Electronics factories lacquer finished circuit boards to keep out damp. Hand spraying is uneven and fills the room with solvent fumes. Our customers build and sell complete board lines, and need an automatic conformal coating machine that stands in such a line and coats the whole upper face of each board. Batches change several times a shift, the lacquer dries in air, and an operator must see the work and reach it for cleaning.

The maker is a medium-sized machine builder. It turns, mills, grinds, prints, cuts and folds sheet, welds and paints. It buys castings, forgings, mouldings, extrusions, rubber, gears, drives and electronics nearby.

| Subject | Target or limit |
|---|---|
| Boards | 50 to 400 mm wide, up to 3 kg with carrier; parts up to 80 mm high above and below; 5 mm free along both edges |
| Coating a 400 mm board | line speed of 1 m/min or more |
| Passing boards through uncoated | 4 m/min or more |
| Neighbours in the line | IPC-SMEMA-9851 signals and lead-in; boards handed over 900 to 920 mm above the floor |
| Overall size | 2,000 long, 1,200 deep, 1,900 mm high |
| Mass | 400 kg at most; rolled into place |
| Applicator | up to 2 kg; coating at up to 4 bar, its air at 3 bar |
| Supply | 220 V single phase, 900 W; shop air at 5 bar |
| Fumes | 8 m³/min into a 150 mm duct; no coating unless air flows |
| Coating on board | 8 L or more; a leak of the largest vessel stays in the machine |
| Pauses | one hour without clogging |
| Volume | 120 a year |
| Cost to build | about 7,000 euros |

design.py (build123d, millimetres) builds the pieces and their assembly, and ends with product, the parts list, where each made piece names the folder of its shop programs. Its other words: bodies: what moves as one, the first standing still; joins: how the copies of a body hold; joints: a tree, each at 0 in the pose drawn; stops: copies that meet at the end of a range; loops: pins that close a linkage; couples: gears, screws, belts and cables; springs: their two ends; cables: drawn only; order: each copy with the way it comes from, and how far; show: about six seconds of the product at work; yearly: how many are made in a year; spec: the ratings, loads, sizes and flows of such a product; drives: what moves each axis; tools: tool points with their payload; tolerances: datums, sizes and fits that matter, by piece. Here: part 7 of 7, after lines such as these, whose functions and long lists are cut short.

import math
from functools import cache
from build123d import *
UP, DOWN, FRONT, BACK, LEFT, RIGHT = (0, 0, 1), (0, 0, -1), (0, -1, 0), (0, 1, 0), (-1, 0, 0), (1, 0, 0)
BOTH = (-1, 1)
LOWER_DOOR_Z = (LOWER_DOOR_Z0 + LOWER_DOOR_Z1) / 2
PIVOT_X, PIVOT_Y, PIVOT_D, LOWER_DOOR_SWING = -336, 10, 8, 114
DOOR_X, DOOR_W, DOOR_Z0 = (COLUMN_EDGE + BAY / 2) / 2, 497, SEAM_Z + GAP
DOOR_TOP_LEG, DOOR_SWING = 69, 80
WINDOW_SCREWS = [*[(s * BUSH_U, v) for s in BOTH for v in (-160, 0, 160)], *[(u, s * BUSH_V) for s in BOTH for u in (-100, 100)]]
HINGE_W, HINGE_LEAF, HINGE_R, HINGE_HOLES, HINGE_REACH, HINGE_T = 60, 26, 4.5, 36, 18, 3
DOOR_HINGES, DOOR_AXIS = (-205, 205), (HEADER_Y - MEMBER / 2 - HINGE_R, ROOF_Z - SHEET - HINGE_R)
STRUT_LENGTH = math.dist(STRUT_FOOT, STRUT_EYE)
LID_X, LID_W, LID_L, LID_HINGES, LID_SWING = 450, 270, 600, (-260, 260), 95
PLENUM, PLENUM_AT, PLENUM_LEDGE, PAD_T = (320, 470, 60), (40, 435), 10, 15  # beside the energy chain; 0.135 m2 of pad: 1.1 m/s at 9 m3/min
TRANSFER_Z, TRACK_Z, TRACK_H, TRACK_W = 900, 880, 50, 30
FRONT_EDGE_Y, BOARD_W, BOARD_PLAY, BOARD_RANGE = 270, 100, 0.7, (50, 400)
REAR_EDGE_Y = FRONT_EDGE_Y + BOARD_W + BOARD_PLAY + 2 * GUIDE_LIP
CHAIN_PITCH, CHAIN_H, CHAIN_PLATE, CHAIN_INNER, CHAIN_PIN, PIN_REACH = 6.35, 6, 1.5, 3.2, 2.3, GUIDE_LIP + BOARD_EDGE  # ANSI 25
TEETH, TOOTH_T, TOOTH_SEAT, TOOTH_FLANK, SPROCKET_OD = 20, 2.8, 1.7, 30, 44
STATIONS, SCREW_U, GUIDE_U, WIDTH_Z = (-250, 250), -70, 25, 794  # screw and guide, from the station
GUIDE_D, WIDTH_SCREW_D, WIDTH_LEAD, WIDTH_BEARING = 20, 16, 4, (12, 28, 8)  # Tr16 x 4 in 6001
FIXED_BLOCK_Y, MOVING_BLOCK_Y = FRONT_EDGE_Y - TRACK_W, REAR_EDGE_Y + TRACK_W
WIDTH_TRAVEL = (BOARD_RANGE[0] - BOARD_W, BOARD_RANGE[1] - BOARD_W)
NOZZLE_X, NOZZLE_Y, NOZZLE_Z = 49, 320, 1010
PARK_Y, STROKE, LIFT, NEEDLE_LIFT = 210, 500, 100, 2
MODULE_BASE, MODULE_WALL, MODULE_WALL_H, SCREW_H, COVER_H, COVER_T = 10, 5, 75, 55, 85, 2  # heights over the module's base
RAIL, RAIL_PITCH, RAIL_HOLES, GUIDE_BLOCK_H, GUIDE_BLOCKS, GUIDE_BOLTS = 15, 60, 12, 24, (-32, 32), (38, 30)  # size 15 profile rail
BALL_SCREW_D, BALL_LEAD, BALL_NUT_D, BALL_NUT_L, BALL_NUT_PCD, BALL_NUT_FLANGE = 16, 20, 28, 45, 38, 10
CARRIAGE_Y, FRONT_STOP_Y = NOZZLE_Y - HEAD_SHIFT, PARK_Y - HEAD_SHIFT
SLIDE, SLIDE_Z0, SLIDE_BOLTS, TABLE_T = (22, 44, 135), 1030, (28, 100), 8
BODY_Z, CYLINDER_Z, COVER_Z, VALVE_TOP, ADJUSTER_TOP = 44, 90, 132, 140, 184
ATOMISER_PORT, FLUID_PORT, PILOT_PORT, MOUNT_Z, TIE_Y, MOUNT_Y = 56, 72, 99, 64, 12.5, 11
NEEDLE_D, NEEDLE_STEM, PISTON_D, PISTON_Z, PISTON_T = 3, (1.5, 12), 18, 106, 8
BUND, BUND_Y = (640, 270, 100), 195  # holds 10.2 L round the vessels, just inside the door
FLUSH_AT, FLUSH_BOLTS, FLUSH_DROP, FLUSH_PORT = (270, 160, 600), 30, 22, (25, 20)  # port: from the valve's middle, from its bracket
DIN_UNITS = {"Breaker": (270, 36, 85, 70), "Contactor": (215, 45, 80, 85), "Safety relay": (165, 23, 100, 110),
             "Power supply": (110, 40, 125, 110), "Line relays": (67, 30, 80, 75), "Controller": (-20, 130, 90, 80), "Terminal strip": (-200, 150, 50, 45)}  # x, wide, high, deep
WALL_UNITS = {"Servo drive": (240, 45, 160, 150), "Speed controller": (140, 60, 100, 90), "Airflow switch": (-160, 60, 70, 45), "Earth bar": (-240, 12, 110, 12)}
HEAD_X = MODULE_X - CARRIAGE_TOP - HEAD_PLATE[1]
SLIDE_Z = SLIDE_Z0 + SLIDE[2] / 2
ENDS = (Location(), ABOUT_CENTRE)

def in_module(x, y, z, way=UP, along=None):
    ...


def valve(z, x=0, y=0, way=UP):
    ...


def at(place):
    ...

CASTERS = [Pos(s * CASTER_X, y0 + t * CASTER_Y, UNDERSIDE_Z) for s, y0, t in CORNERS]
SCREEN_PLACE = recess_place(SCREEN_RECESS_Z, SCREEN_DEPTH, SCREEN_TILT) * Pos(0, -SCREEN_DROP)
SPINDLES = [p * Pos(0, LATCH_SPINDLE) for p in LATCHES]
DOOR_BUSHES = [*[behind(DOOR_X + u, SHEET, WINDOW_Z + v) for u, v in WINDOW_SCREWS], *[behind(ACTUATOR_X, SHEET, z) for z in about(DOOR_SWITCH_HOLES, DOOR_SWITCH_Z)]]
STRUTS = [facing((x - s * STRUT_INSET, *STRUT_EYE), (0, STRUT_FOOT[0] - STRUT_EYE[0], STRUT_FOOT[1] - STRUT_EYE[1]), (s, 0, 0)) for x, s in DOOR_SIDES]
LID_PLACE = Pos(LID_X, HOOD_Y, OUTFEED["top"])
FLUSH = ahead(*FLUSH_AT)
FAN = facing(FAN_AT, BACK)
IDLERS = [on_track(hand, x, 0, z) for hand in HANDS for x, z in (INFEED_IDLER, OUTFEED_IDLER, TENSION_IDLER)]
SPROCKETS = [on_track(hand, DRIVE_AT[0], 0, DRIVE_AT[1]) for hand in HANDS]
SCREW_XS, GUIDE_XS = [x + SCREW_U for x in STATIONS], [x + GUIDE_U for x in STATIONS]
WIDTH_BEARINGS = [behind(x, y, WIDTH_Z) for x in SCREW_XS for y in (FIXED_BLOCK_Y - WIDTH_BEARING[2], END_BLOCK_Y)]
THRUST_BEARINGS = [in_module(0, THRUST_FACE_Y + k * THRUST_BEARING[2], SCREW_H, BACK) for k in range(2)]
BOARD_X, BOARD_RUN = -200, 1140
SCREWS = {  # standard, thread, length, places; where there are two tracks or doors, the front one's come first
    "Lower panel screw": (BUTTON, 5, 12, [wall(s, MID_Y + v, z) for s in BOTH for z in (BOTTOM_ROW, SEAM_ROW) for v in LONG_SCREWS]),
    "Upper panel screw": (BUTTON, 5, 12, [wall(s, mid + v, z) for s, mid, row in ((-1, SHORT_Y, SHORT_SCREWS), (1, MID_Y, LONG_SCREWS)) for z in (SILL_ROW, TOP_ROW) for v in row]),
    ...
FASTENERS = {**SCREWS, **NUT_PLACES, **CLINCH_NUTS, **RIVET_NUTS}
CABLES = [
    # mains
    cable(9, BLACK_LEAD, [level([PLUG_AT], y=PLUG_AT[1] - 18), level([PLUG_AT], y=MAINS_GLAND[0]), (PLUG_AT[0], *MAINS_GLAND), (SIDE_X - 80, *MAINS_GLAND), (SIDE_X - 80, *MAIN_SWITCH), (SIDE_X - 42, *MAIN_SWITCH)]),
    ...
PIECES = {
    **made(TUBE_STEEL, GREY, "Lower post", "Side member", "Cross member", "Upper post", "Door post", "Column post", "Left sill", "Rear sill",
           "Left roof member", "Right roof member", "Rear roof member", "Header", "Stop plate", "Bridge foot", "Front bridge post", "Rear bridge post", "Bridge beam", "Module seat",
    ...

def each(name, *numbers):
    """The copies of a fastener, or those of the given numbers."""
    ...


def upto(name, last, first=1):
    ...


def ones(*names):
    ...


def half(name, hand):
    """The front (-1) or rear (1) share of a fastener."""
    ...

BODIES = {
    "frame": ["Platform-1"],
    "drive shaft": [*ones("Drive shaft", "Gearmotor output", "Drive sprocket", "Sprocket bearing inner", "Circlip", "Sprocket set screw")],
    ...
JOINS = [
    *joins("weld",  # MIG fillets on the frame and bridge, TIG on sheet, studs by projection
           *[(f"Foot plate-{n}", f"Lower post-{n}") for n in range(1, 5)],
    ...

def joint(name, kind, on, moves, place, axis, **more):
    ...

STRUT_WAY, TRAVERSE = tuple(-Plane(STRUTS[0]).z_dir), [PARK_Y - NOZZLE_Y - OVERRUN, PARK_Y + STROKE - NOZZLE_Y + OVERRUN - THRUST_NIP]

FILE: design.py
JOINTS = [
    joint("conveyor", "hinge", "frame", "drive shaft", SPROCKETS[0], BACK),
    joint("width", "slide", "frame", "rear track", Pos(GUIDE_XS[1], MOVING_BLOCK_Y, WIDTH_Z), BACK, range=list(WIDTH_TRAVEL), after={"board feed": BOARD_RUN}, holds_by=["Width nut-2", "Width screw-2"]),
    joint("handwheel", "hinge", "frame", "right screw", WIDTH_BEARINGS[2], FRONT),
    joint("left screw", "hinge", "frame", "left screw", WIDTH_BEARINGS[0], FRONT),
    joint("rear sprocket", "hinge", "rear track", "rear sprocket", SPROCKETS[1], BACK),
    *[joint(f"idler {n}", "hinge", "frame" if n < 4 else "rear track", f"idler {n}", IDLERS[n - 1], BACK) for n in range(1, 7)],
    joint("traverse", "slide", "frame", "carriage", in_module(0, CARRIAGE_Y, MODULE_BASE + RAIL), BACK, range=TRAVERSE),
    joint("ball screw", "hinge", "frame", "ball screw", THRUST_BEARINGS[0], FRONT),
    joint("lift", "slide", "carriage", "head", Pos(HEAD_X - SLIDE[0], NOZZLE_Y, SLIDE_Z), UP, range=[-LIFT, 0]),  # two places only: up to spray, down into the solvent cup
    joint("needle", "slide", "head", "needle", valve(PISTON_Z), UP, range=[0, NEEDLE_LIFT]),
    joint("fan", "hinge", "frame", "impeller", FAN, FRONT),
    joint("front door", "hinge", "frame", "front door", Pos(DOOR_X, *DOOR_AXIS), LEFT, range=[0, DOOR_SWING], holds_by=["Strut cylinder-1", "Strut rod-1"]),
    *[joint(f"strut swing {n}", "hinge", "frame", f"strut rod {n}", STRUTS[n - 1] * Pos(0, 0, STRUT_LENGTH), RIGHT) for n in (1, 2)],
    *[joint(f"strut stroke {n}", "slide", f"strut rod {n}", f"strut cylinder {n}", STRUTS[n - 1] * Pos(0, 0, 182), STRUT_WAY) for n in (1, 2)],
    *[joint(f"lower door {n}", "hinge", "frame", f"lower door {n}", end * Pos(PIVOT_X, PIVOT_Y, LOWER_DOOR_Z), DOWN, range=[0, LOWER_DOOR_SWING], after={f"latch {n}": 90})
      for n, end in enumerate(ENDS, 1)],
    *[joint(f"latch {n}", "hinge", f"lower door {n}", f"latch {n}", SPINDLES[n - 1], way, holds_by=[f"Latch barrel-{n}", f"Latch case-{n}"]) for n, way in ((1, BACK), (2, FRONT))],
    # the latches stop inside after a quarter turn, and the flush lever after a half turn
    joint("flush", "hinge", "frame", "flush lever", FLUSH * Pos(0, 0, FLUSH_PORT[1]), FRONT, holds_by=["Flush lever-1", "Flush valve-1"]),
    joint("lid", "hinge", "frame", "lid", LID_PLACE * Pos(0, 0, HINGE_R), FRONT, range=[0, LID_SWING], holds_by=["Fixed leaf-1", "Moving leaf-1"]),
    *[joint(f"caster {n}", "hinge", "frame", f"caster {n}", CASTERS[n - 1], UP) for n in range(1, 5)],
    joint("board feed", "slide", "frame", "board", Pos(BOARD_X, (FRONT_EDGE_Y + REAR_EDGE_Y) / 2, TRANSFER_Z), RIGHT, range=[0, BOARD_RUN], loose=True),  # it lies on the chains' pins, which carry it by friction
]
COUPLES = [
    {"follows": "ball screw", "drive": "traverse", "ratio": 360 / BALL_LEAD, "between": ["Ball screw-1", "Ball nut-1"], "unit": True},
    {"follows": "handwheel", "drive": "width", "ratio": 360 / WIDTH_LEAD, "between": ["Width screw-2", "Width nut-2"], "unit": True},
    {"follows": "left screw", "drive": "handwheel", "between": ["Pulley-1", "Pulley-2"], "belt": "Timing belt-1"},  # and drives its own nut as the right screw does
    {"follows": "rear sprocket", "drive": "conveyor", "ratio": 1, "between": ["Drive sprocket-2", "Drive shaft-1"]},  # a sliding hexagon, not a mesh
    *[{"follows": f"idler {n}", "drive": drive, "between": [f"Idler-{n}", f"Drive sprocket-{k}"], "belt": chain_copy, **({"crossed": True} if n % 3 == 0 else {})}
      for k, drive, chain_copy in ((1, "conveyor", "Front chain-1"), (2, "rear sprocket", "Rear chain-1")) for n in range(3 * k - 2, 3 * k + 1)],
]


# ---------------------------------------------------------------- order of assembly
def put(some, way=UP, travel=60, **more):
    return {"put": [some] if isinstance(some, str) else some, "from": list(way), "travel": travel, **more}


def steer(some, *moves):
    return {"put": [some] if isinstance(some, str) else some, "path": [list(m) for m in moves]}


def group(name, *steps):
    return {"group": name, "steps": flat(steps)}


def flat(steps):
    return [s for step in steps for s in (step if isinstance(step, list) else [step])]


def fasten(name, some=None, *approach):
    """Drives screws or nuts home along their own axes, one step for each direction. approach: their way in before that, from the inside outward."""
    places = FASTENERS[name][-1]
    ways = {}
    for copy in some or each(name):
        ways.setdefault(tuple(round(v, 4) + 0.0 for v in Plane(places[int(copy.rpartition("-")[2]) - 1]).z_dir), []).append(copy)
    travel = SCREWS[name][2] + 4 if name in SCREWS else 16
    return [steer(these, Vector(way) * travel, *approach) if approach else put(these, way, travel) for way, these in ways.items()]

def track_steps(hand):
    n, side, inward, out = (1, "Front", BACK, FRONT) if hand < 0 else (2, "Rear", FRONT, BACK)
    drive = [put(f"{side} drive plate-1"), put([f"Sprocket bearing outer-{n}", f"Sprocket bearing inner-{n}"], inward, 20),
             put(upto("Keeper washer", 2 * n, 2 * n - 1), inward, 20), fasten("Keeper screw", half("Keeper screw", hand)),
             put(f"Drive sprocket-{n}", inward, 30), put(f"Circlip-{n}", out, 15), put(f"Tension nut-{n}", out, 15)]
    if hand < 0:
        drive += [put(ones("Gearmotor", "Gearmotor output"), out), fasten("Gearmotor screw")]
    bars, cells = upto("Short nut bar", 6 * n, 6 * n - 5), (3, 2) if hand < 0 else (1, 1)
    return [group(f"{side} drive", *drive),
            group(f"{side} track", put(f"{side} track-1"), put(bars[2:4], RIGHT, 650), put(bars[4:], RIGHT, 300), *([put(upto("Long nut bar", 2), LEFT, 780)] if hand < 0 else []),
                  put(bars[:2], LEFT, 460), put(upto("Long nut bar", 2 * n + 2, 2 * n + 1), LEFT),
                  put(f"{side} extension-1", LEFT), put(f"Splice plate-{n}", out, 20), fasten("Splice screw", half("Splice screw", hand)),
                  put(f"Upper wear strip-{n}", inward, 20), fasten("Upper strip screw", half("Upper strip screw", hand)),
                  put(f"Lower wear strip-{n}", DOWN, 20), fasten("Lower strip screw", half("Lower strip screw", hand)),
                  put(f"@{side} drive", DOWN, 130), fasten("Drive plate screw", half("Drive plate screw", hand)), put(f"Tension post-{n}", inward, 40),
                  *[steer([f"Idler-{k}", f"Idler hub-{k}"], (0, 0, -1), Vector(inward) * 20) for k in range(3 * n - 2, 3 * n + 1)],
                  fasten("Idler screw", half("Idler screw", hand)), fasten("Tension screw", half("Tension screw", hand)), {"put": [f"{side} chain-1"], "in_place": "threaded"},
                  *[put(f"{name}-{2 * n - 1 + k}", way, 25) for k, way in enumerate((LEFT, RIGHT)) for name in ("Track cap", "Transfer finger")], fasten("Cap screw", half("Cap screw", hand)),
                  put(upto("Photocell", *cells)), fasten("Photocell screw", upto("Photocell screw", 2 * cells[0], 2 * cells[1] - 1)))]


def station_steps(n):
    four = lambda name: each(name, *range(4 * n - 3, 4 * n + 1))
    rings = lambda k: [f"Width bearing outer-{k}", f"Width bearing inner-{k}"]
    return [group(f"end block {n}", put(f"End block-{n}"), put(rings(2 * n), FRONT, 20)),
            group(f"moving block {n}", put(f"Moving block-{n}"), put(f"Ball bushing-{n}", FRONT, 90), fasten("Bushing screw", four("Bushing screw")),
                  put([f"Width screw-{n}", f"Width nut-{n}"], FRONT, 440), fasten("Width nut screw", four("Width nut screw"))),
            group(f"station {n}", put(f"Fixed block-{n}"), put(rings(2 * n - 1), BACK, 20), put(f"Cross guide-{n}", BACK), put(f"Stop collar-{n}", BACK, 480),
                  fasten("Collar set screw", each("Collar set screw", n)), put(f"@moving block {n}", BACK, 620), put(f"@end block {n}", BACK),
                  fasten("Guide set screw", each("Guide set screw", n, n + 2)), put(f"Pulley-{n}", BACK, 40), fasten("Hub set screw", each("Hub set screw", n)),
                  *([put("Handwheel-1", FRONT, 40), fasten("Hub set screw", each("Hub set screw", 3))] if n == 2 else [])),
            steer(f"@station {n}", (0, 0, 25), (-STATIONS[n - 1] / 2, 0, 0), (0, 0, 720))]


def earth_steps(n, way):
    return [*[put(f"Earth {part}-{n}", way) for part in ("stud", "lock washer", "lug")], fasten("Earth screw", each("Earth screw", n))]


def lower_door_steps(n, s):
    """s is 1 at the front and -1 at the rear. Pins and cam are fitted through the open sides."""
    out, inward = (0, -s, 0), (0, 80 * s, 0)
    return [group(f"lower door {n}", put(f"Lower door-{n}"), *earth_steps(5, FRONT) * (n == 2), put([f"Latch case-{n}", f"Latch barrel-{n}"], out, 40)), put(f"Pivot washer-{n}", out, 30), put(f"@lower door {n}", out, 60),
            steer(f"Pivot pin-{2 * n - 1}", (0, 0, 80), inward, (-120 * s, 0, 0)), steer(f"Pivot pin-{2 * n}", (0, 0, -70), inward, (-120 * s, 0, 0)),
            steer(f"Latch cam-{n}", inward, (160 * s, 0, 0)), fasten("Cam screw", each("Cam screw", n), inward, (160 * s, 0, 0))]


def hood_steps(name, first):
    return [put(f"{name} front wall-1"), put(f"{name} rear wall-1"), fasten("Hood nut", upto("Hood nut", first + 3, first)), put(f"{name} wrap-1", LEFT if first == 1 else RIGHT, 450)]


SCREEN_OUT = tuple(Plane(SCREEN_PLACE).z_dir)
SCREEN_IN = tuple(-Vector(SCREEN_OUT))
# Set screws, the piston's thread, and the screws of the head, the idlers and the struts go in with medium thread locker.
ORDER = flat([
    # the welded frame
    group("column", put("Control column-1"), put(ones("Screen recess", "Air recess"), BACK, 50), fasten("Column nut")),
    group("partition", put("Partition-1"), put([*upto("Backplate bush", 4), "Earth stud-1"], BACK, 20), put("Earth stud-6", FRONT, 20), fasten("Partition nut")),
    put(upto("Foot plate", 4)), put(upto("Lower post", 4)), put("Side member-1", LEFT), put("Side member-2", RIGHT),
    put("Cross member-1", FRONT), put("Cross member-2", BACK), put("Floor-1", UP, 620), put("@partition", UP, 620),
    put(each("Side member", 3, 4) + each("Cross member", 3, 4)), put("Platform-1"), steer("Crank well-1", (0, 0, -50), (0, -300, 0)), steer("Flush bracket-1", (0, 0, -50), (0, -300, 0)),
    put([*upto("Upper post", 2), *ones("Door post", "Column post")]),
    put(["Side member-5", *ones("Left sill", "Rear sill")], UP, 720), put(upto("Hood stay", 4), UP, 680), put(ones("Left roof member", "Right roof member", "Rear roof member")),
    put("@column", FRONT, 150), put("Header-1"), put(each("Stop plate", 1, 3), FRONT), put("Stop plate-2", BACK), put(upto("Strut pad", 2), FRONT),
    fasten("Panel rivet nut", each("Panel rivet nut")[:-4]), fasten("Small rivet nut", upto("Small rivet nut", 6)), fasten("Small rivet nut", upto("Small rivet nut", 9, 7), (40, 0, 0), (0, 0, 700)),
    *[put([f"Caster stem-{n}", f"Caster wheel-{n}"], DOWN) for n in range(1, 5)],
    *[group(f"foot {n}", put([f"Foot-{n}", f"Foot pad-{n}"]), put(f"Foot nut-{n}", UP, 60)) for n in range(1, 5)], put([f"@foot {n}" for n in range(1, 5)], DOWN, 90),
    put(ones("Platform grommet", "Column entry", "Servo entry", "Roof entry", "Drain union"), UP, 20), put(ones("Left entry", "Right entry"), BACK, 20),
    put("Edge seal-1", LEFT, 20), put("Edge seal-2", RIGHT, 20),
    # lower bays and operator panel
    group("backplate", put("Backplate-1"), put(upto("Board standoff", 4), FRONT, 15), fasten("Backplate nut"), put(ones("DIN rail", *WALL_UNITS), BACK), fasten("Unit screw"), put(ones(*DIN_UNITS), BACK),
          put("Interface board-1", BACK), fasten("Board screw")),
    put("@backplate", BACK, 300), fasten("Backplate screw"), *[steer(small, (0, 60, 0), (150, 0, 0), (0, 260, 0)) for small in ("Earth lock washer-1", "Earth lug-1")], fasten("Earth screw", ["Earth screw-1"], (0, 44, 0), (150, 0, 0), (0, 260, 0)),
    steer("Solenoid manifold-1", (0, -100, 0), (-100, 0, 0), (0, -660, 0)), put(ones("Air filter", "Dump valve"), FRONT, 760), fasten("Partition screw", upto("Partition screw", 2), (0, -100, 0), (-60, 0, 0), (0, -660, 0)),
    *[put(small, FRONT, 760) for small in ("Earth lock washer-6", "Earth lug-6")], fasten("Earth screw", ["Earth screw-6"], (0, -740, 0)),
    fasten("Partition screw", upto("Partition screw", 6, 3)), put(ones("Flush valve", "Flush lever"), FRONT, 180), fasten("Flush screw"),
    put(ones("Touchscreen", "Touchscreen glass"), SCREEN_OUT, 80), put("Screen clamp-1", SCREEN_IN, 120), fasten("Screen screw"),
    *[put([f"Pressure switch-{n}", f"Pressure display-{n}"], FRONT, 70) for n in (1, 2)], put(upto("Regulator", 2), BACK, 140), put(upto("Regulator nut", 2), FRONT, 40),
    put([*upto("Legend plate", 3), "Stop shroud-1"], FRONT, 20),
    *[put(unit, FRONT) for unit in (["Push button-1", "Reset cap-1"], ["Push button-2", "Start cap-1"], ["Push button-3", "Halt cap-1"], ones("Mode switch", "Mode knob"), ones("Emergency stop", "Stop knob"))],
    put(upto("Ring nut", 5), BACK, 130),
    # width adjustment, bridge and tracks
    group("bridge", put(upto("Bridge foot", 2)), put(ones("Front bridge post", "Rear bridge post")), put("Bridge beam-1", LEFT), put("Module seat-1", LEFT),
          fasten("Panel rivet nut", each("Panel rivet nut")[-4:]), put("Mist baffle-1", BACK), fasten("Baffle screw")),
    steer("@bridge", (0, 0, 50), (0, 1000, 0)), fasten("Bridge screw", None, (-200, 0, 0), (0, 0, 720)), put("Carrier end-1", UP, 200), fasten("Anchor screw", half("Anchor screw", -1)),
    *station_steps(1), *station_steps(2), fasten("Block screw", upto("Block screw", 2), (0, 0, -50), (0, -300, 0)),
    fasten("Block screw", upto("Block screw", 4, 3), (0, 0, -50), (-80, 0, 0), (0, -300, 0)), fasten("Block screw", half("Block screw", 1), (0, 0, -40), (0, 300, 0)),
    {"put": ["Timing belt-1"], "in_place": "threaded"}, steer("Splash panel-1", (0, 0, 45), (0, 25, 0), (-80, 0, 0), (0, 0, 680)), fasten("Splash screw"), fasten("Tray screw"),
    put("Upper right panel-1", RIGHT), fasten("Upper panel screw", half("Upper panel screw", 1)),
    *track_steps(-1), *track_steps(1),
    steer("@Front track", (0, 30, 0), (1500, 0, 0)), fasten("Track screw", half("Track screw", -1), (0, -8, 0), (0, 0, 100), (-75, 0, 0), (0, 0, 520)),
    steer("@Rear track", (0, -30, 0), (1500, 0, 0)), fasten("Track screw", half("Track screw", 1), (0, 8, 0), (0, 0, 100), (-75, 0, 0), (0, 0, 520)),
    put("Drive shaft-1", BACK, 300), fasten("Sprocket set screw"), group("cup", put("Solvent cup-1"), put("Drain fitting-1", DOWN, 15)), put("@cup", FRONT, 260), fasten("Cup screw"),
    # module and head
    group("carriage", put("Carriage-1"), put(ones("Ball screw", "Ball nut"), FRONT, 650), fasten("Ball nut screw"), put("Thrust spacer-1", BACK, 70), put("Flag-1", UP, 10), fasten("Flag screw")),
    group("motor block", put("Motor block-1"), *[put([f"Thrust bearing outer-{n}", f"Thrust bearing inner-{n}"], FRONT, 30) for n in (2, 1)],
          put("Bearing retainer-1", FRONT, 20), fasten("Retainer screw"), put("Buffer-2", FRONT, 15)),
    group("tail block", put("Tail block-1"), put("Buffer-1", BACK, 15)),
    group("module", put("Module body-1"), put(upto("Module dowel", 3), LEFT, 90), put("Profile rail-1", LEFT, 90), fasten("Rail screw"), put(upto("Guide block", 2), FRONT, 330),
          put("@carriage", LEFT, 90), fasten("Carriage screw"),
          put("@motor block", BACK, 120), put("@tail block", FRONT, 60), put(upto("Module dowel", 7, 4), RIGHT, 25), fasten("End screw"),
          put(ones("Tail bearing outer", "Tail bearing inner"), FRONT, 30), put("Tail circlip-1", FRONT, 20), put("Tail plug-1", FRONT, 10), put("Locknut-1", BACK, 70), put("Coupling-1", BACK),
          put(ones("Servo", "Servo rotor"), BACK), fasten("Servo screw"), fasten("Coupling screw", None, (-30, 0, 0)), put(upto("Travel sensor", 3), UP, 20), fasten("Sensor screw"), put("UV lamp-1", DOWN), fasten("UV lamp screw")),
    put(upto("Module shim", 6), LEFT, 20), steer("@module", (-60, 0, 0), (0, 1000, 0)), fasten("Module screw"), put("Module cover-1", LEFT, 40), fasten("Cover screw"),
    group("fluid tube", put("Fluid tube-1"), put("Seat-1", DOWN, 15)),
    group("needle", put("Needle-1"), put("Piston-1", UP, 15), put("Piston seal-1", UP, 15)),
    group("valve cylinder", put("Valve cylinder-1"), put("Needle seal-1", DOWN, 10)),
    group("valve", put("Fluid body-1"), put("Tube seal-1", DOWN, 30), put("@fluid tube", DOWN, 30), put("Air cap-1", DOWN), put("Needle seal-2", UP, 20), put("Needle bush-1", UP, 20), put("Packing nut-1", UP, 15),
          put("Centring bush-1", UP, 10), put("@valve cylinder", UP, 20),
          put("@needle", UP, 130), put("Valve spring-1", UP, 30), put("Valve cover-1", UP, 20), fasten("Tie screw")),
    group("adjuster", put("Stroke adjuster-1"), put("Adjuster nut-1", DOWN, 35)),
    group("head", put("Head plate-1"), put(ones("Air slide", "Slide table", "Reed switch"), LEFT), fasten("Slide screw"), put(upto("Fitting", 4, 3), UP, 10),
          put("Valve plate-1", LEFT), fasten("Valve plate screw"), put("@valve", LEFT), fasten("Valve screw"), put("@adjuster", UP, 40), put([*upto("Fitting", 2), "Fluid fitting-1"], LEFT, 15)),
    group("anchor", put("Carrier anchor-1"), fasten("Anchor nut"), put("Carrier end-2"), fasten("Anchor screw", half("Anchor screw", 1))),
    steer("@head", (-40, 0, 0), (0, 0, 500)), put("@anchor", UP, 150), fasten("Head screw"),
    steer("Drip tray-1", (0, 0, 8), (0, -800, 0)),
    # front door
    put("Door switch-1", LEFT, 30), fasten("Door switch screw"),
    *[put([f"Fixed leaf-{n}", f"Moving leaf-{n}"], FRONT, 90) for n in (3, 4)], fasten("Header screw"),
    *[put([f"Strut cylinder-{n}", f"Strut rod-{n}"], FRONT, 90) for n in (1, 2)], put("Strut foot pin-1", RIGHT, 40), put("Strut foot pin-2", LEFT, 40),
    group("front door", put("Front door-1"), put(upto("Door bush", len(DOOR_BUSHES)), BACK, 30), put(upto("Strut lug", 2), BACK, 80),
          put(upto("Glass buffer", len(WINDOW_SCREWS)), BACK, 30), put("Window gasket-1", BACK, 30), put("Window-1", BACK, 30),
          put("Window gasket-2", BACK, 30), put("Window frame-1", BACK, 30), fasten("Window screw"), put([*upto("Handle end", 2), "Handle tube-1"], FRONT), fasten("Handle screw"),
          put("Door magnet-1", BACK, 30), fasten("Actuator screw")),
    put("@front door", FRONT, 100), fasten("Door hinge screw"), fasten("Door hinge nut", None, (0, 0, -40), (0, 90, 0), (0, 0, 100)),
    *[steer(f"Strut eye pin-{n}", (-24 * s, 0, 0), (0, 0, 60), (0, 90, 0), (0, 0, 120)) for n, s in enumerate(BOTH, 1)],
    steer("Column back-1", (0, 5, 0), (20, 0, 0), (0, 0, 720)), fasten("Column screw", None, (30, 0, 0), (0, 0, 660)),
    # lower doors, skins, hoods and roof
    group("spill tray", put("Spill tray-1"), put(ones("Coating strap", "Solvent strap"), UP, 60)), put("@spill tray", FRONT, 350),
    *[steer(vessel, (0, 0, BUND[2]), (0, -350, 0)) for vessel in ones("Solvent tank", "Coating tank", "Waste bottle")],
    *lower_door_steps(1, 1), *lower_door_steps(2, -1),
    group("left panel", put("Lower left panel-1"), *earth_steps(4, RIGHT), put(upto("Air bulkhead", 2), LEFT, 20), fasten("Gland nut", upto("Gland nut", 2))),
    group("right panel", put("Lower right panel-1"), *earth_steps(2, LEFT),
          fasten("Guard nut", half("Guard nut", -1)), put(upto("Gland", 5), RIGHT, 20), fasten("Gland nut", upto("Gland nut", 7, 3)),
          put(ones("Main switch", "Main switch knob"), RIGHT), put(upto("Line socket", 2), RIGHT), put(upto("Ring nut", 8, 6), LEFT)),
    put("@left panel", LEFT), put("@right panel", RIGHT), fasten("Lower panel screw"),
    group("guard", put("Shaft guard-1"), fasten("Guard nut", half("Guard nut", 1))), steer("@guard", (5, 0, 0), (0, 0, -63), (360, 0, 0)), fasten("Guard screw", half("Guard screw", -1)),
    put("Upper left panel-1", LEFT, 600), fasten("Upper panel screw", half("Upper panel screw", -1)),
    group("infeed hood", *hood_steps("Infeed", 1), *[put(f"Tunnel half-{n}", LEFT) for n in (1, 2)], put("Drain plug-1", DOWN, 20), steer("Drain nut-1", (0, 0, 20), (0, 100, 0), (200, 0, 0))),
    group("lid", put("Hood lid-1"), put(upto("Lid bush", 2), DOWN), put("Lid handle-1"), fasten("Lid handle screw"), put("Door magnet-2", DOWN), fasten("Lid switch screw", half("Lid switch screw", -1))),
    group("outfeed hood", *hood_steps("Outfeed", 5), put(["Stop plate-4", *upto("Lid bush", 4, 3)], DOWN), put("Door switch-2", DOWN), fasten("Lid switch screw", half("Lid switch screw", 1)),
          put("@lid"), *[put([f"Fixed leaf-{n}", f"Moving leaf-{n}"]) for n in (1, 2)],
          fasten("Lid hinge screw"), fasten("Lid hinge nut")),
    put("@infeed hood", LEFT, 600), steer("@outfeed hood", (10, 0, 0), (0, 0, 650)),
    *[fasten("Hood screw", half("Hood screw", s), (-40 * s, 0, 0), (0, 0, 640)) for s in BOTH], fasten("Guard screw", half("Guard screw", 1)), put("Rear panel-1", BACK), fasten("Rear panel screw"),
    group("collar", put("Collar flange-1"), put("Collar-1")),
    group("roof", put("Roof-1"), *earth_steps(3, DOWN), put("White lamp-1", DOWN), fasten("White lamp screw"),
          put("@collar"), put("Mist filter-1", DOWN), fasten("Collar screw"), fasten("Plenum screw"), put("Filter pad-1", FRONT, PLENUM[1] + 20), put(ones("Beacon", "Beacon lens")), put("Gland-6"),
          fasten("Gland nut", upto("Gland nut", 9, 8)), put(ones("Fan", "Impeller", "Fan gland")), fasten("Fan screw")),
    put("@roof", UP, 80), fasten("Roof screw"), put("Band clamp-1"), put("Band clamp-2", FRONT), {"put": ["Duct-1"], "in_place": "threaded"},  # bent by hand and slid over both spigots
    put("Gun clip-1", LEFT), fasten("Clip screw"), put(ones("Blow gun", "Lance", "Quick coupling"), UP, 150), {"put": ["Coiled hose-1"], "in_place": "threaded"},  # its ends are pushed home
    put("Mains plug-1", RIGHT), steer("Work board-1", (0, 0, 1), (-860, 0, 0)),
])


# ---------------------------------------------------------------- the nozzle is rinsed while a board comes in; then it lays a zigzag of eight passes on the moving board
TURN = 360 / (TEETH * CHAIN_PITCH)  # degrees of the drive shaft for each millimetre of chain
FEED, PASSES, PASS_TIME, NEEDLE_TIME, HALF_PASS = 50, 8, 0.4, 0.04, 28
PARK, MIDDLE, FIRST_FEED = PARK_Y - NOZZLE_Y, (FRONT_EDGE_Y + REAR_EDGE_Y) / 2 - NOZZLE_Y, NOZZLE_X - BOARD_X - FEED * PASSES * PASS_TIME / 2
PASS = [(NEEDLE_TIME, NEEDLE_TIME, NEEDLE_LIFT), (PASS_TIME - 2 * NEEDLE_TIME, PASS_TIME - NEEDLE_TIME, NEEDLE_LIFT), (NEEDLE_TIME, PASS_TIME, 0)]  # seconds, time into the pass, needle
CYCLE = [(0.4, 30, PARK, 0, 0), (0.5, 68, PARK, -LIFT, 0), (0.5, 106, PARK, 0, 0), (0.9, FIRST_FEED, MIDDLE - HALF_PASS, 0, 0),
         *[(seconds, FIRST_FEED + FEED * (k * PASS_TIME + time), MIDDLE + (-1) ** k * HALF_PASS * (2 * time / PASS_TIME - 1), 0, needle) for k in range(PASSES) for seconds, time, needle in PASS],
         (1, FIRST_FEED + FEED * PASSES * PASS_TIME + 70, 0, 0, 0)]  # seconds, feed, traverse, lift, needle
SHOW = [{"move": {"board feed": round(feed, 1), "conveyor": round(feed * TURN, 1), "traverse": round(traverse, 1), "lift": lift, "needle": needle, "fan": round(12 * feed)},
         "seconds": round(seconds, 2), "steady": 3 < k < len(CYCLE) - 1} for k, (seconds, feed, traverse, lift, needle) in enumerate(CYCLE)]

product = {
    "name": "XN400-F conformal coating machine",
    "yearly": 120,
    "pieces": PIECES,
    "bodies": BODIES,
    "joins": JOINS,
    "joints": JOINTS,
    "couples": COUPLES,
    "loops": [{"between": [f"strut cylinder {n}", "front door"], "at": list(at(STRUTS[n - 1])), "axis": list(RIGHT)} for n in (1, 2)],
    "stops": [{"joint": "width", "at": WIDTH_TRAVEL[0], "between": ["Ball bushing-2", "Stop collar-2"]}, {"joint": "width", "at": WIDTH_TRAVEL[1], "between": ["Ball bushing-2", "End block-2"]},
              *[{"joint": "traverse", "at": end, "between": pair} for end, pair in zip(TRAVERSE, (["Ball nut-1", "Buffer-1"], ["Carriage-1", "Buffer-2"]))],
              {"joint": "needle", "at": 0, "between": ["Needle-1", "Seat-1"]}, {"joint": "needle", "at": NEEDLE_LIFT, "between": ["Piston-1", "Stroke adjuster-1"]},
              {"joint": "front door", "at": 0, "between": ["Front door-1", "Stop plate-3"]}, {"joint": "front door", "at": DOOR_SWING, "between": ["Strut rod-1", "Strut cylinder-1"]},
              *[{"joint": f"lower door {n}", "at": 0, "between": [f"Lower door-{n}", f"Stop plate-{n}"]} for n in (1, 2)],
              *[{"joint": f"lower door {n}", "at": LOWER_DOOR_SWING, "between": [f"Lower door-{n}", f"Lower post-{post}"]} for n, post in ((1, 1), (2, 4))],
              {"joint": "lid", "at": 0, "between": ["Hood lid-1", "Stop plate-4"]}, {"joint": "lid", "at": LID_SWING, "between": ["Lid handle-1", "Upper right panel-1"]}],
    "springs": [{"copy": "Valve spring-1", "from": ["needle", list(at(valve(PISTON_Z + PISTON_T)))], "to": ["head", list(at(valve(COVER_Z)))]}],
    "drives": [{"joint": "traverse", "by": ["Servo-1", "Servo rotor-1"], "rated": 360, "peak": 1070, "speed": 800},  # 1.27 N m on a 20 mm lead at 90 %
               {"joint": "conveyor", "by": ["Gearmotor-1", "Gearmotor output-1"], "rated": 6, "peak": 8, "speed": 233},  # 1400 rpm / 36: 4.9 m/min of chain
               {"joint": "lift", "by": ["Air slide-1", "Slide table-1"], "rated": 86, "peak": 103, "speed": 200, "brake": True},  # rod side, at 0.5 and 0.6 MPa; the rod lock
               {"joint": "needle", "by": ["Valve cylinder-1", "Piston-1"], "rated": 124, "peak": 148, "speed": 100},  # at 0.5 and 0.6 MPa, against 55 to 66 N of spring
               {"joint": "fan", "by": ["Fan-1", "Impeller-1"], "rated": 0.3, "peak": 0.5, "speed": 15600}],
    "tools": [{"on": "Fluid body-1", "at": [NOZZLE_X, NOZZLE_Y, NOZZLE_Z], "payload_kg": 2}],
    "cables": CABLES,
    "tolerances": {"together": [["Module body", "Motor block"], ["Module body", "Tail block"]]},  # each block is screwed on and aligned, then its dowel holes are reamed through the body
    "order": ORDER,
    "show": SHOW,
    "spec": {"grams": 296000,
             "volts": 220, "watts": 900,
             "flows": [{"of": "coating", "bar": 4, "in": list(at(valve(FLUID_PORT, -6))), "out": list(at(valve(0.2))), "open": {"needle": NEEDLE_LIFT}, "shut": {"needle": 0}},
                       {"of": "air", "bar": 3, "in": list(at(valve(ATOMISER_PORT, -7))), "out": list(at(valve(4.8, 3.3)))}]},
}
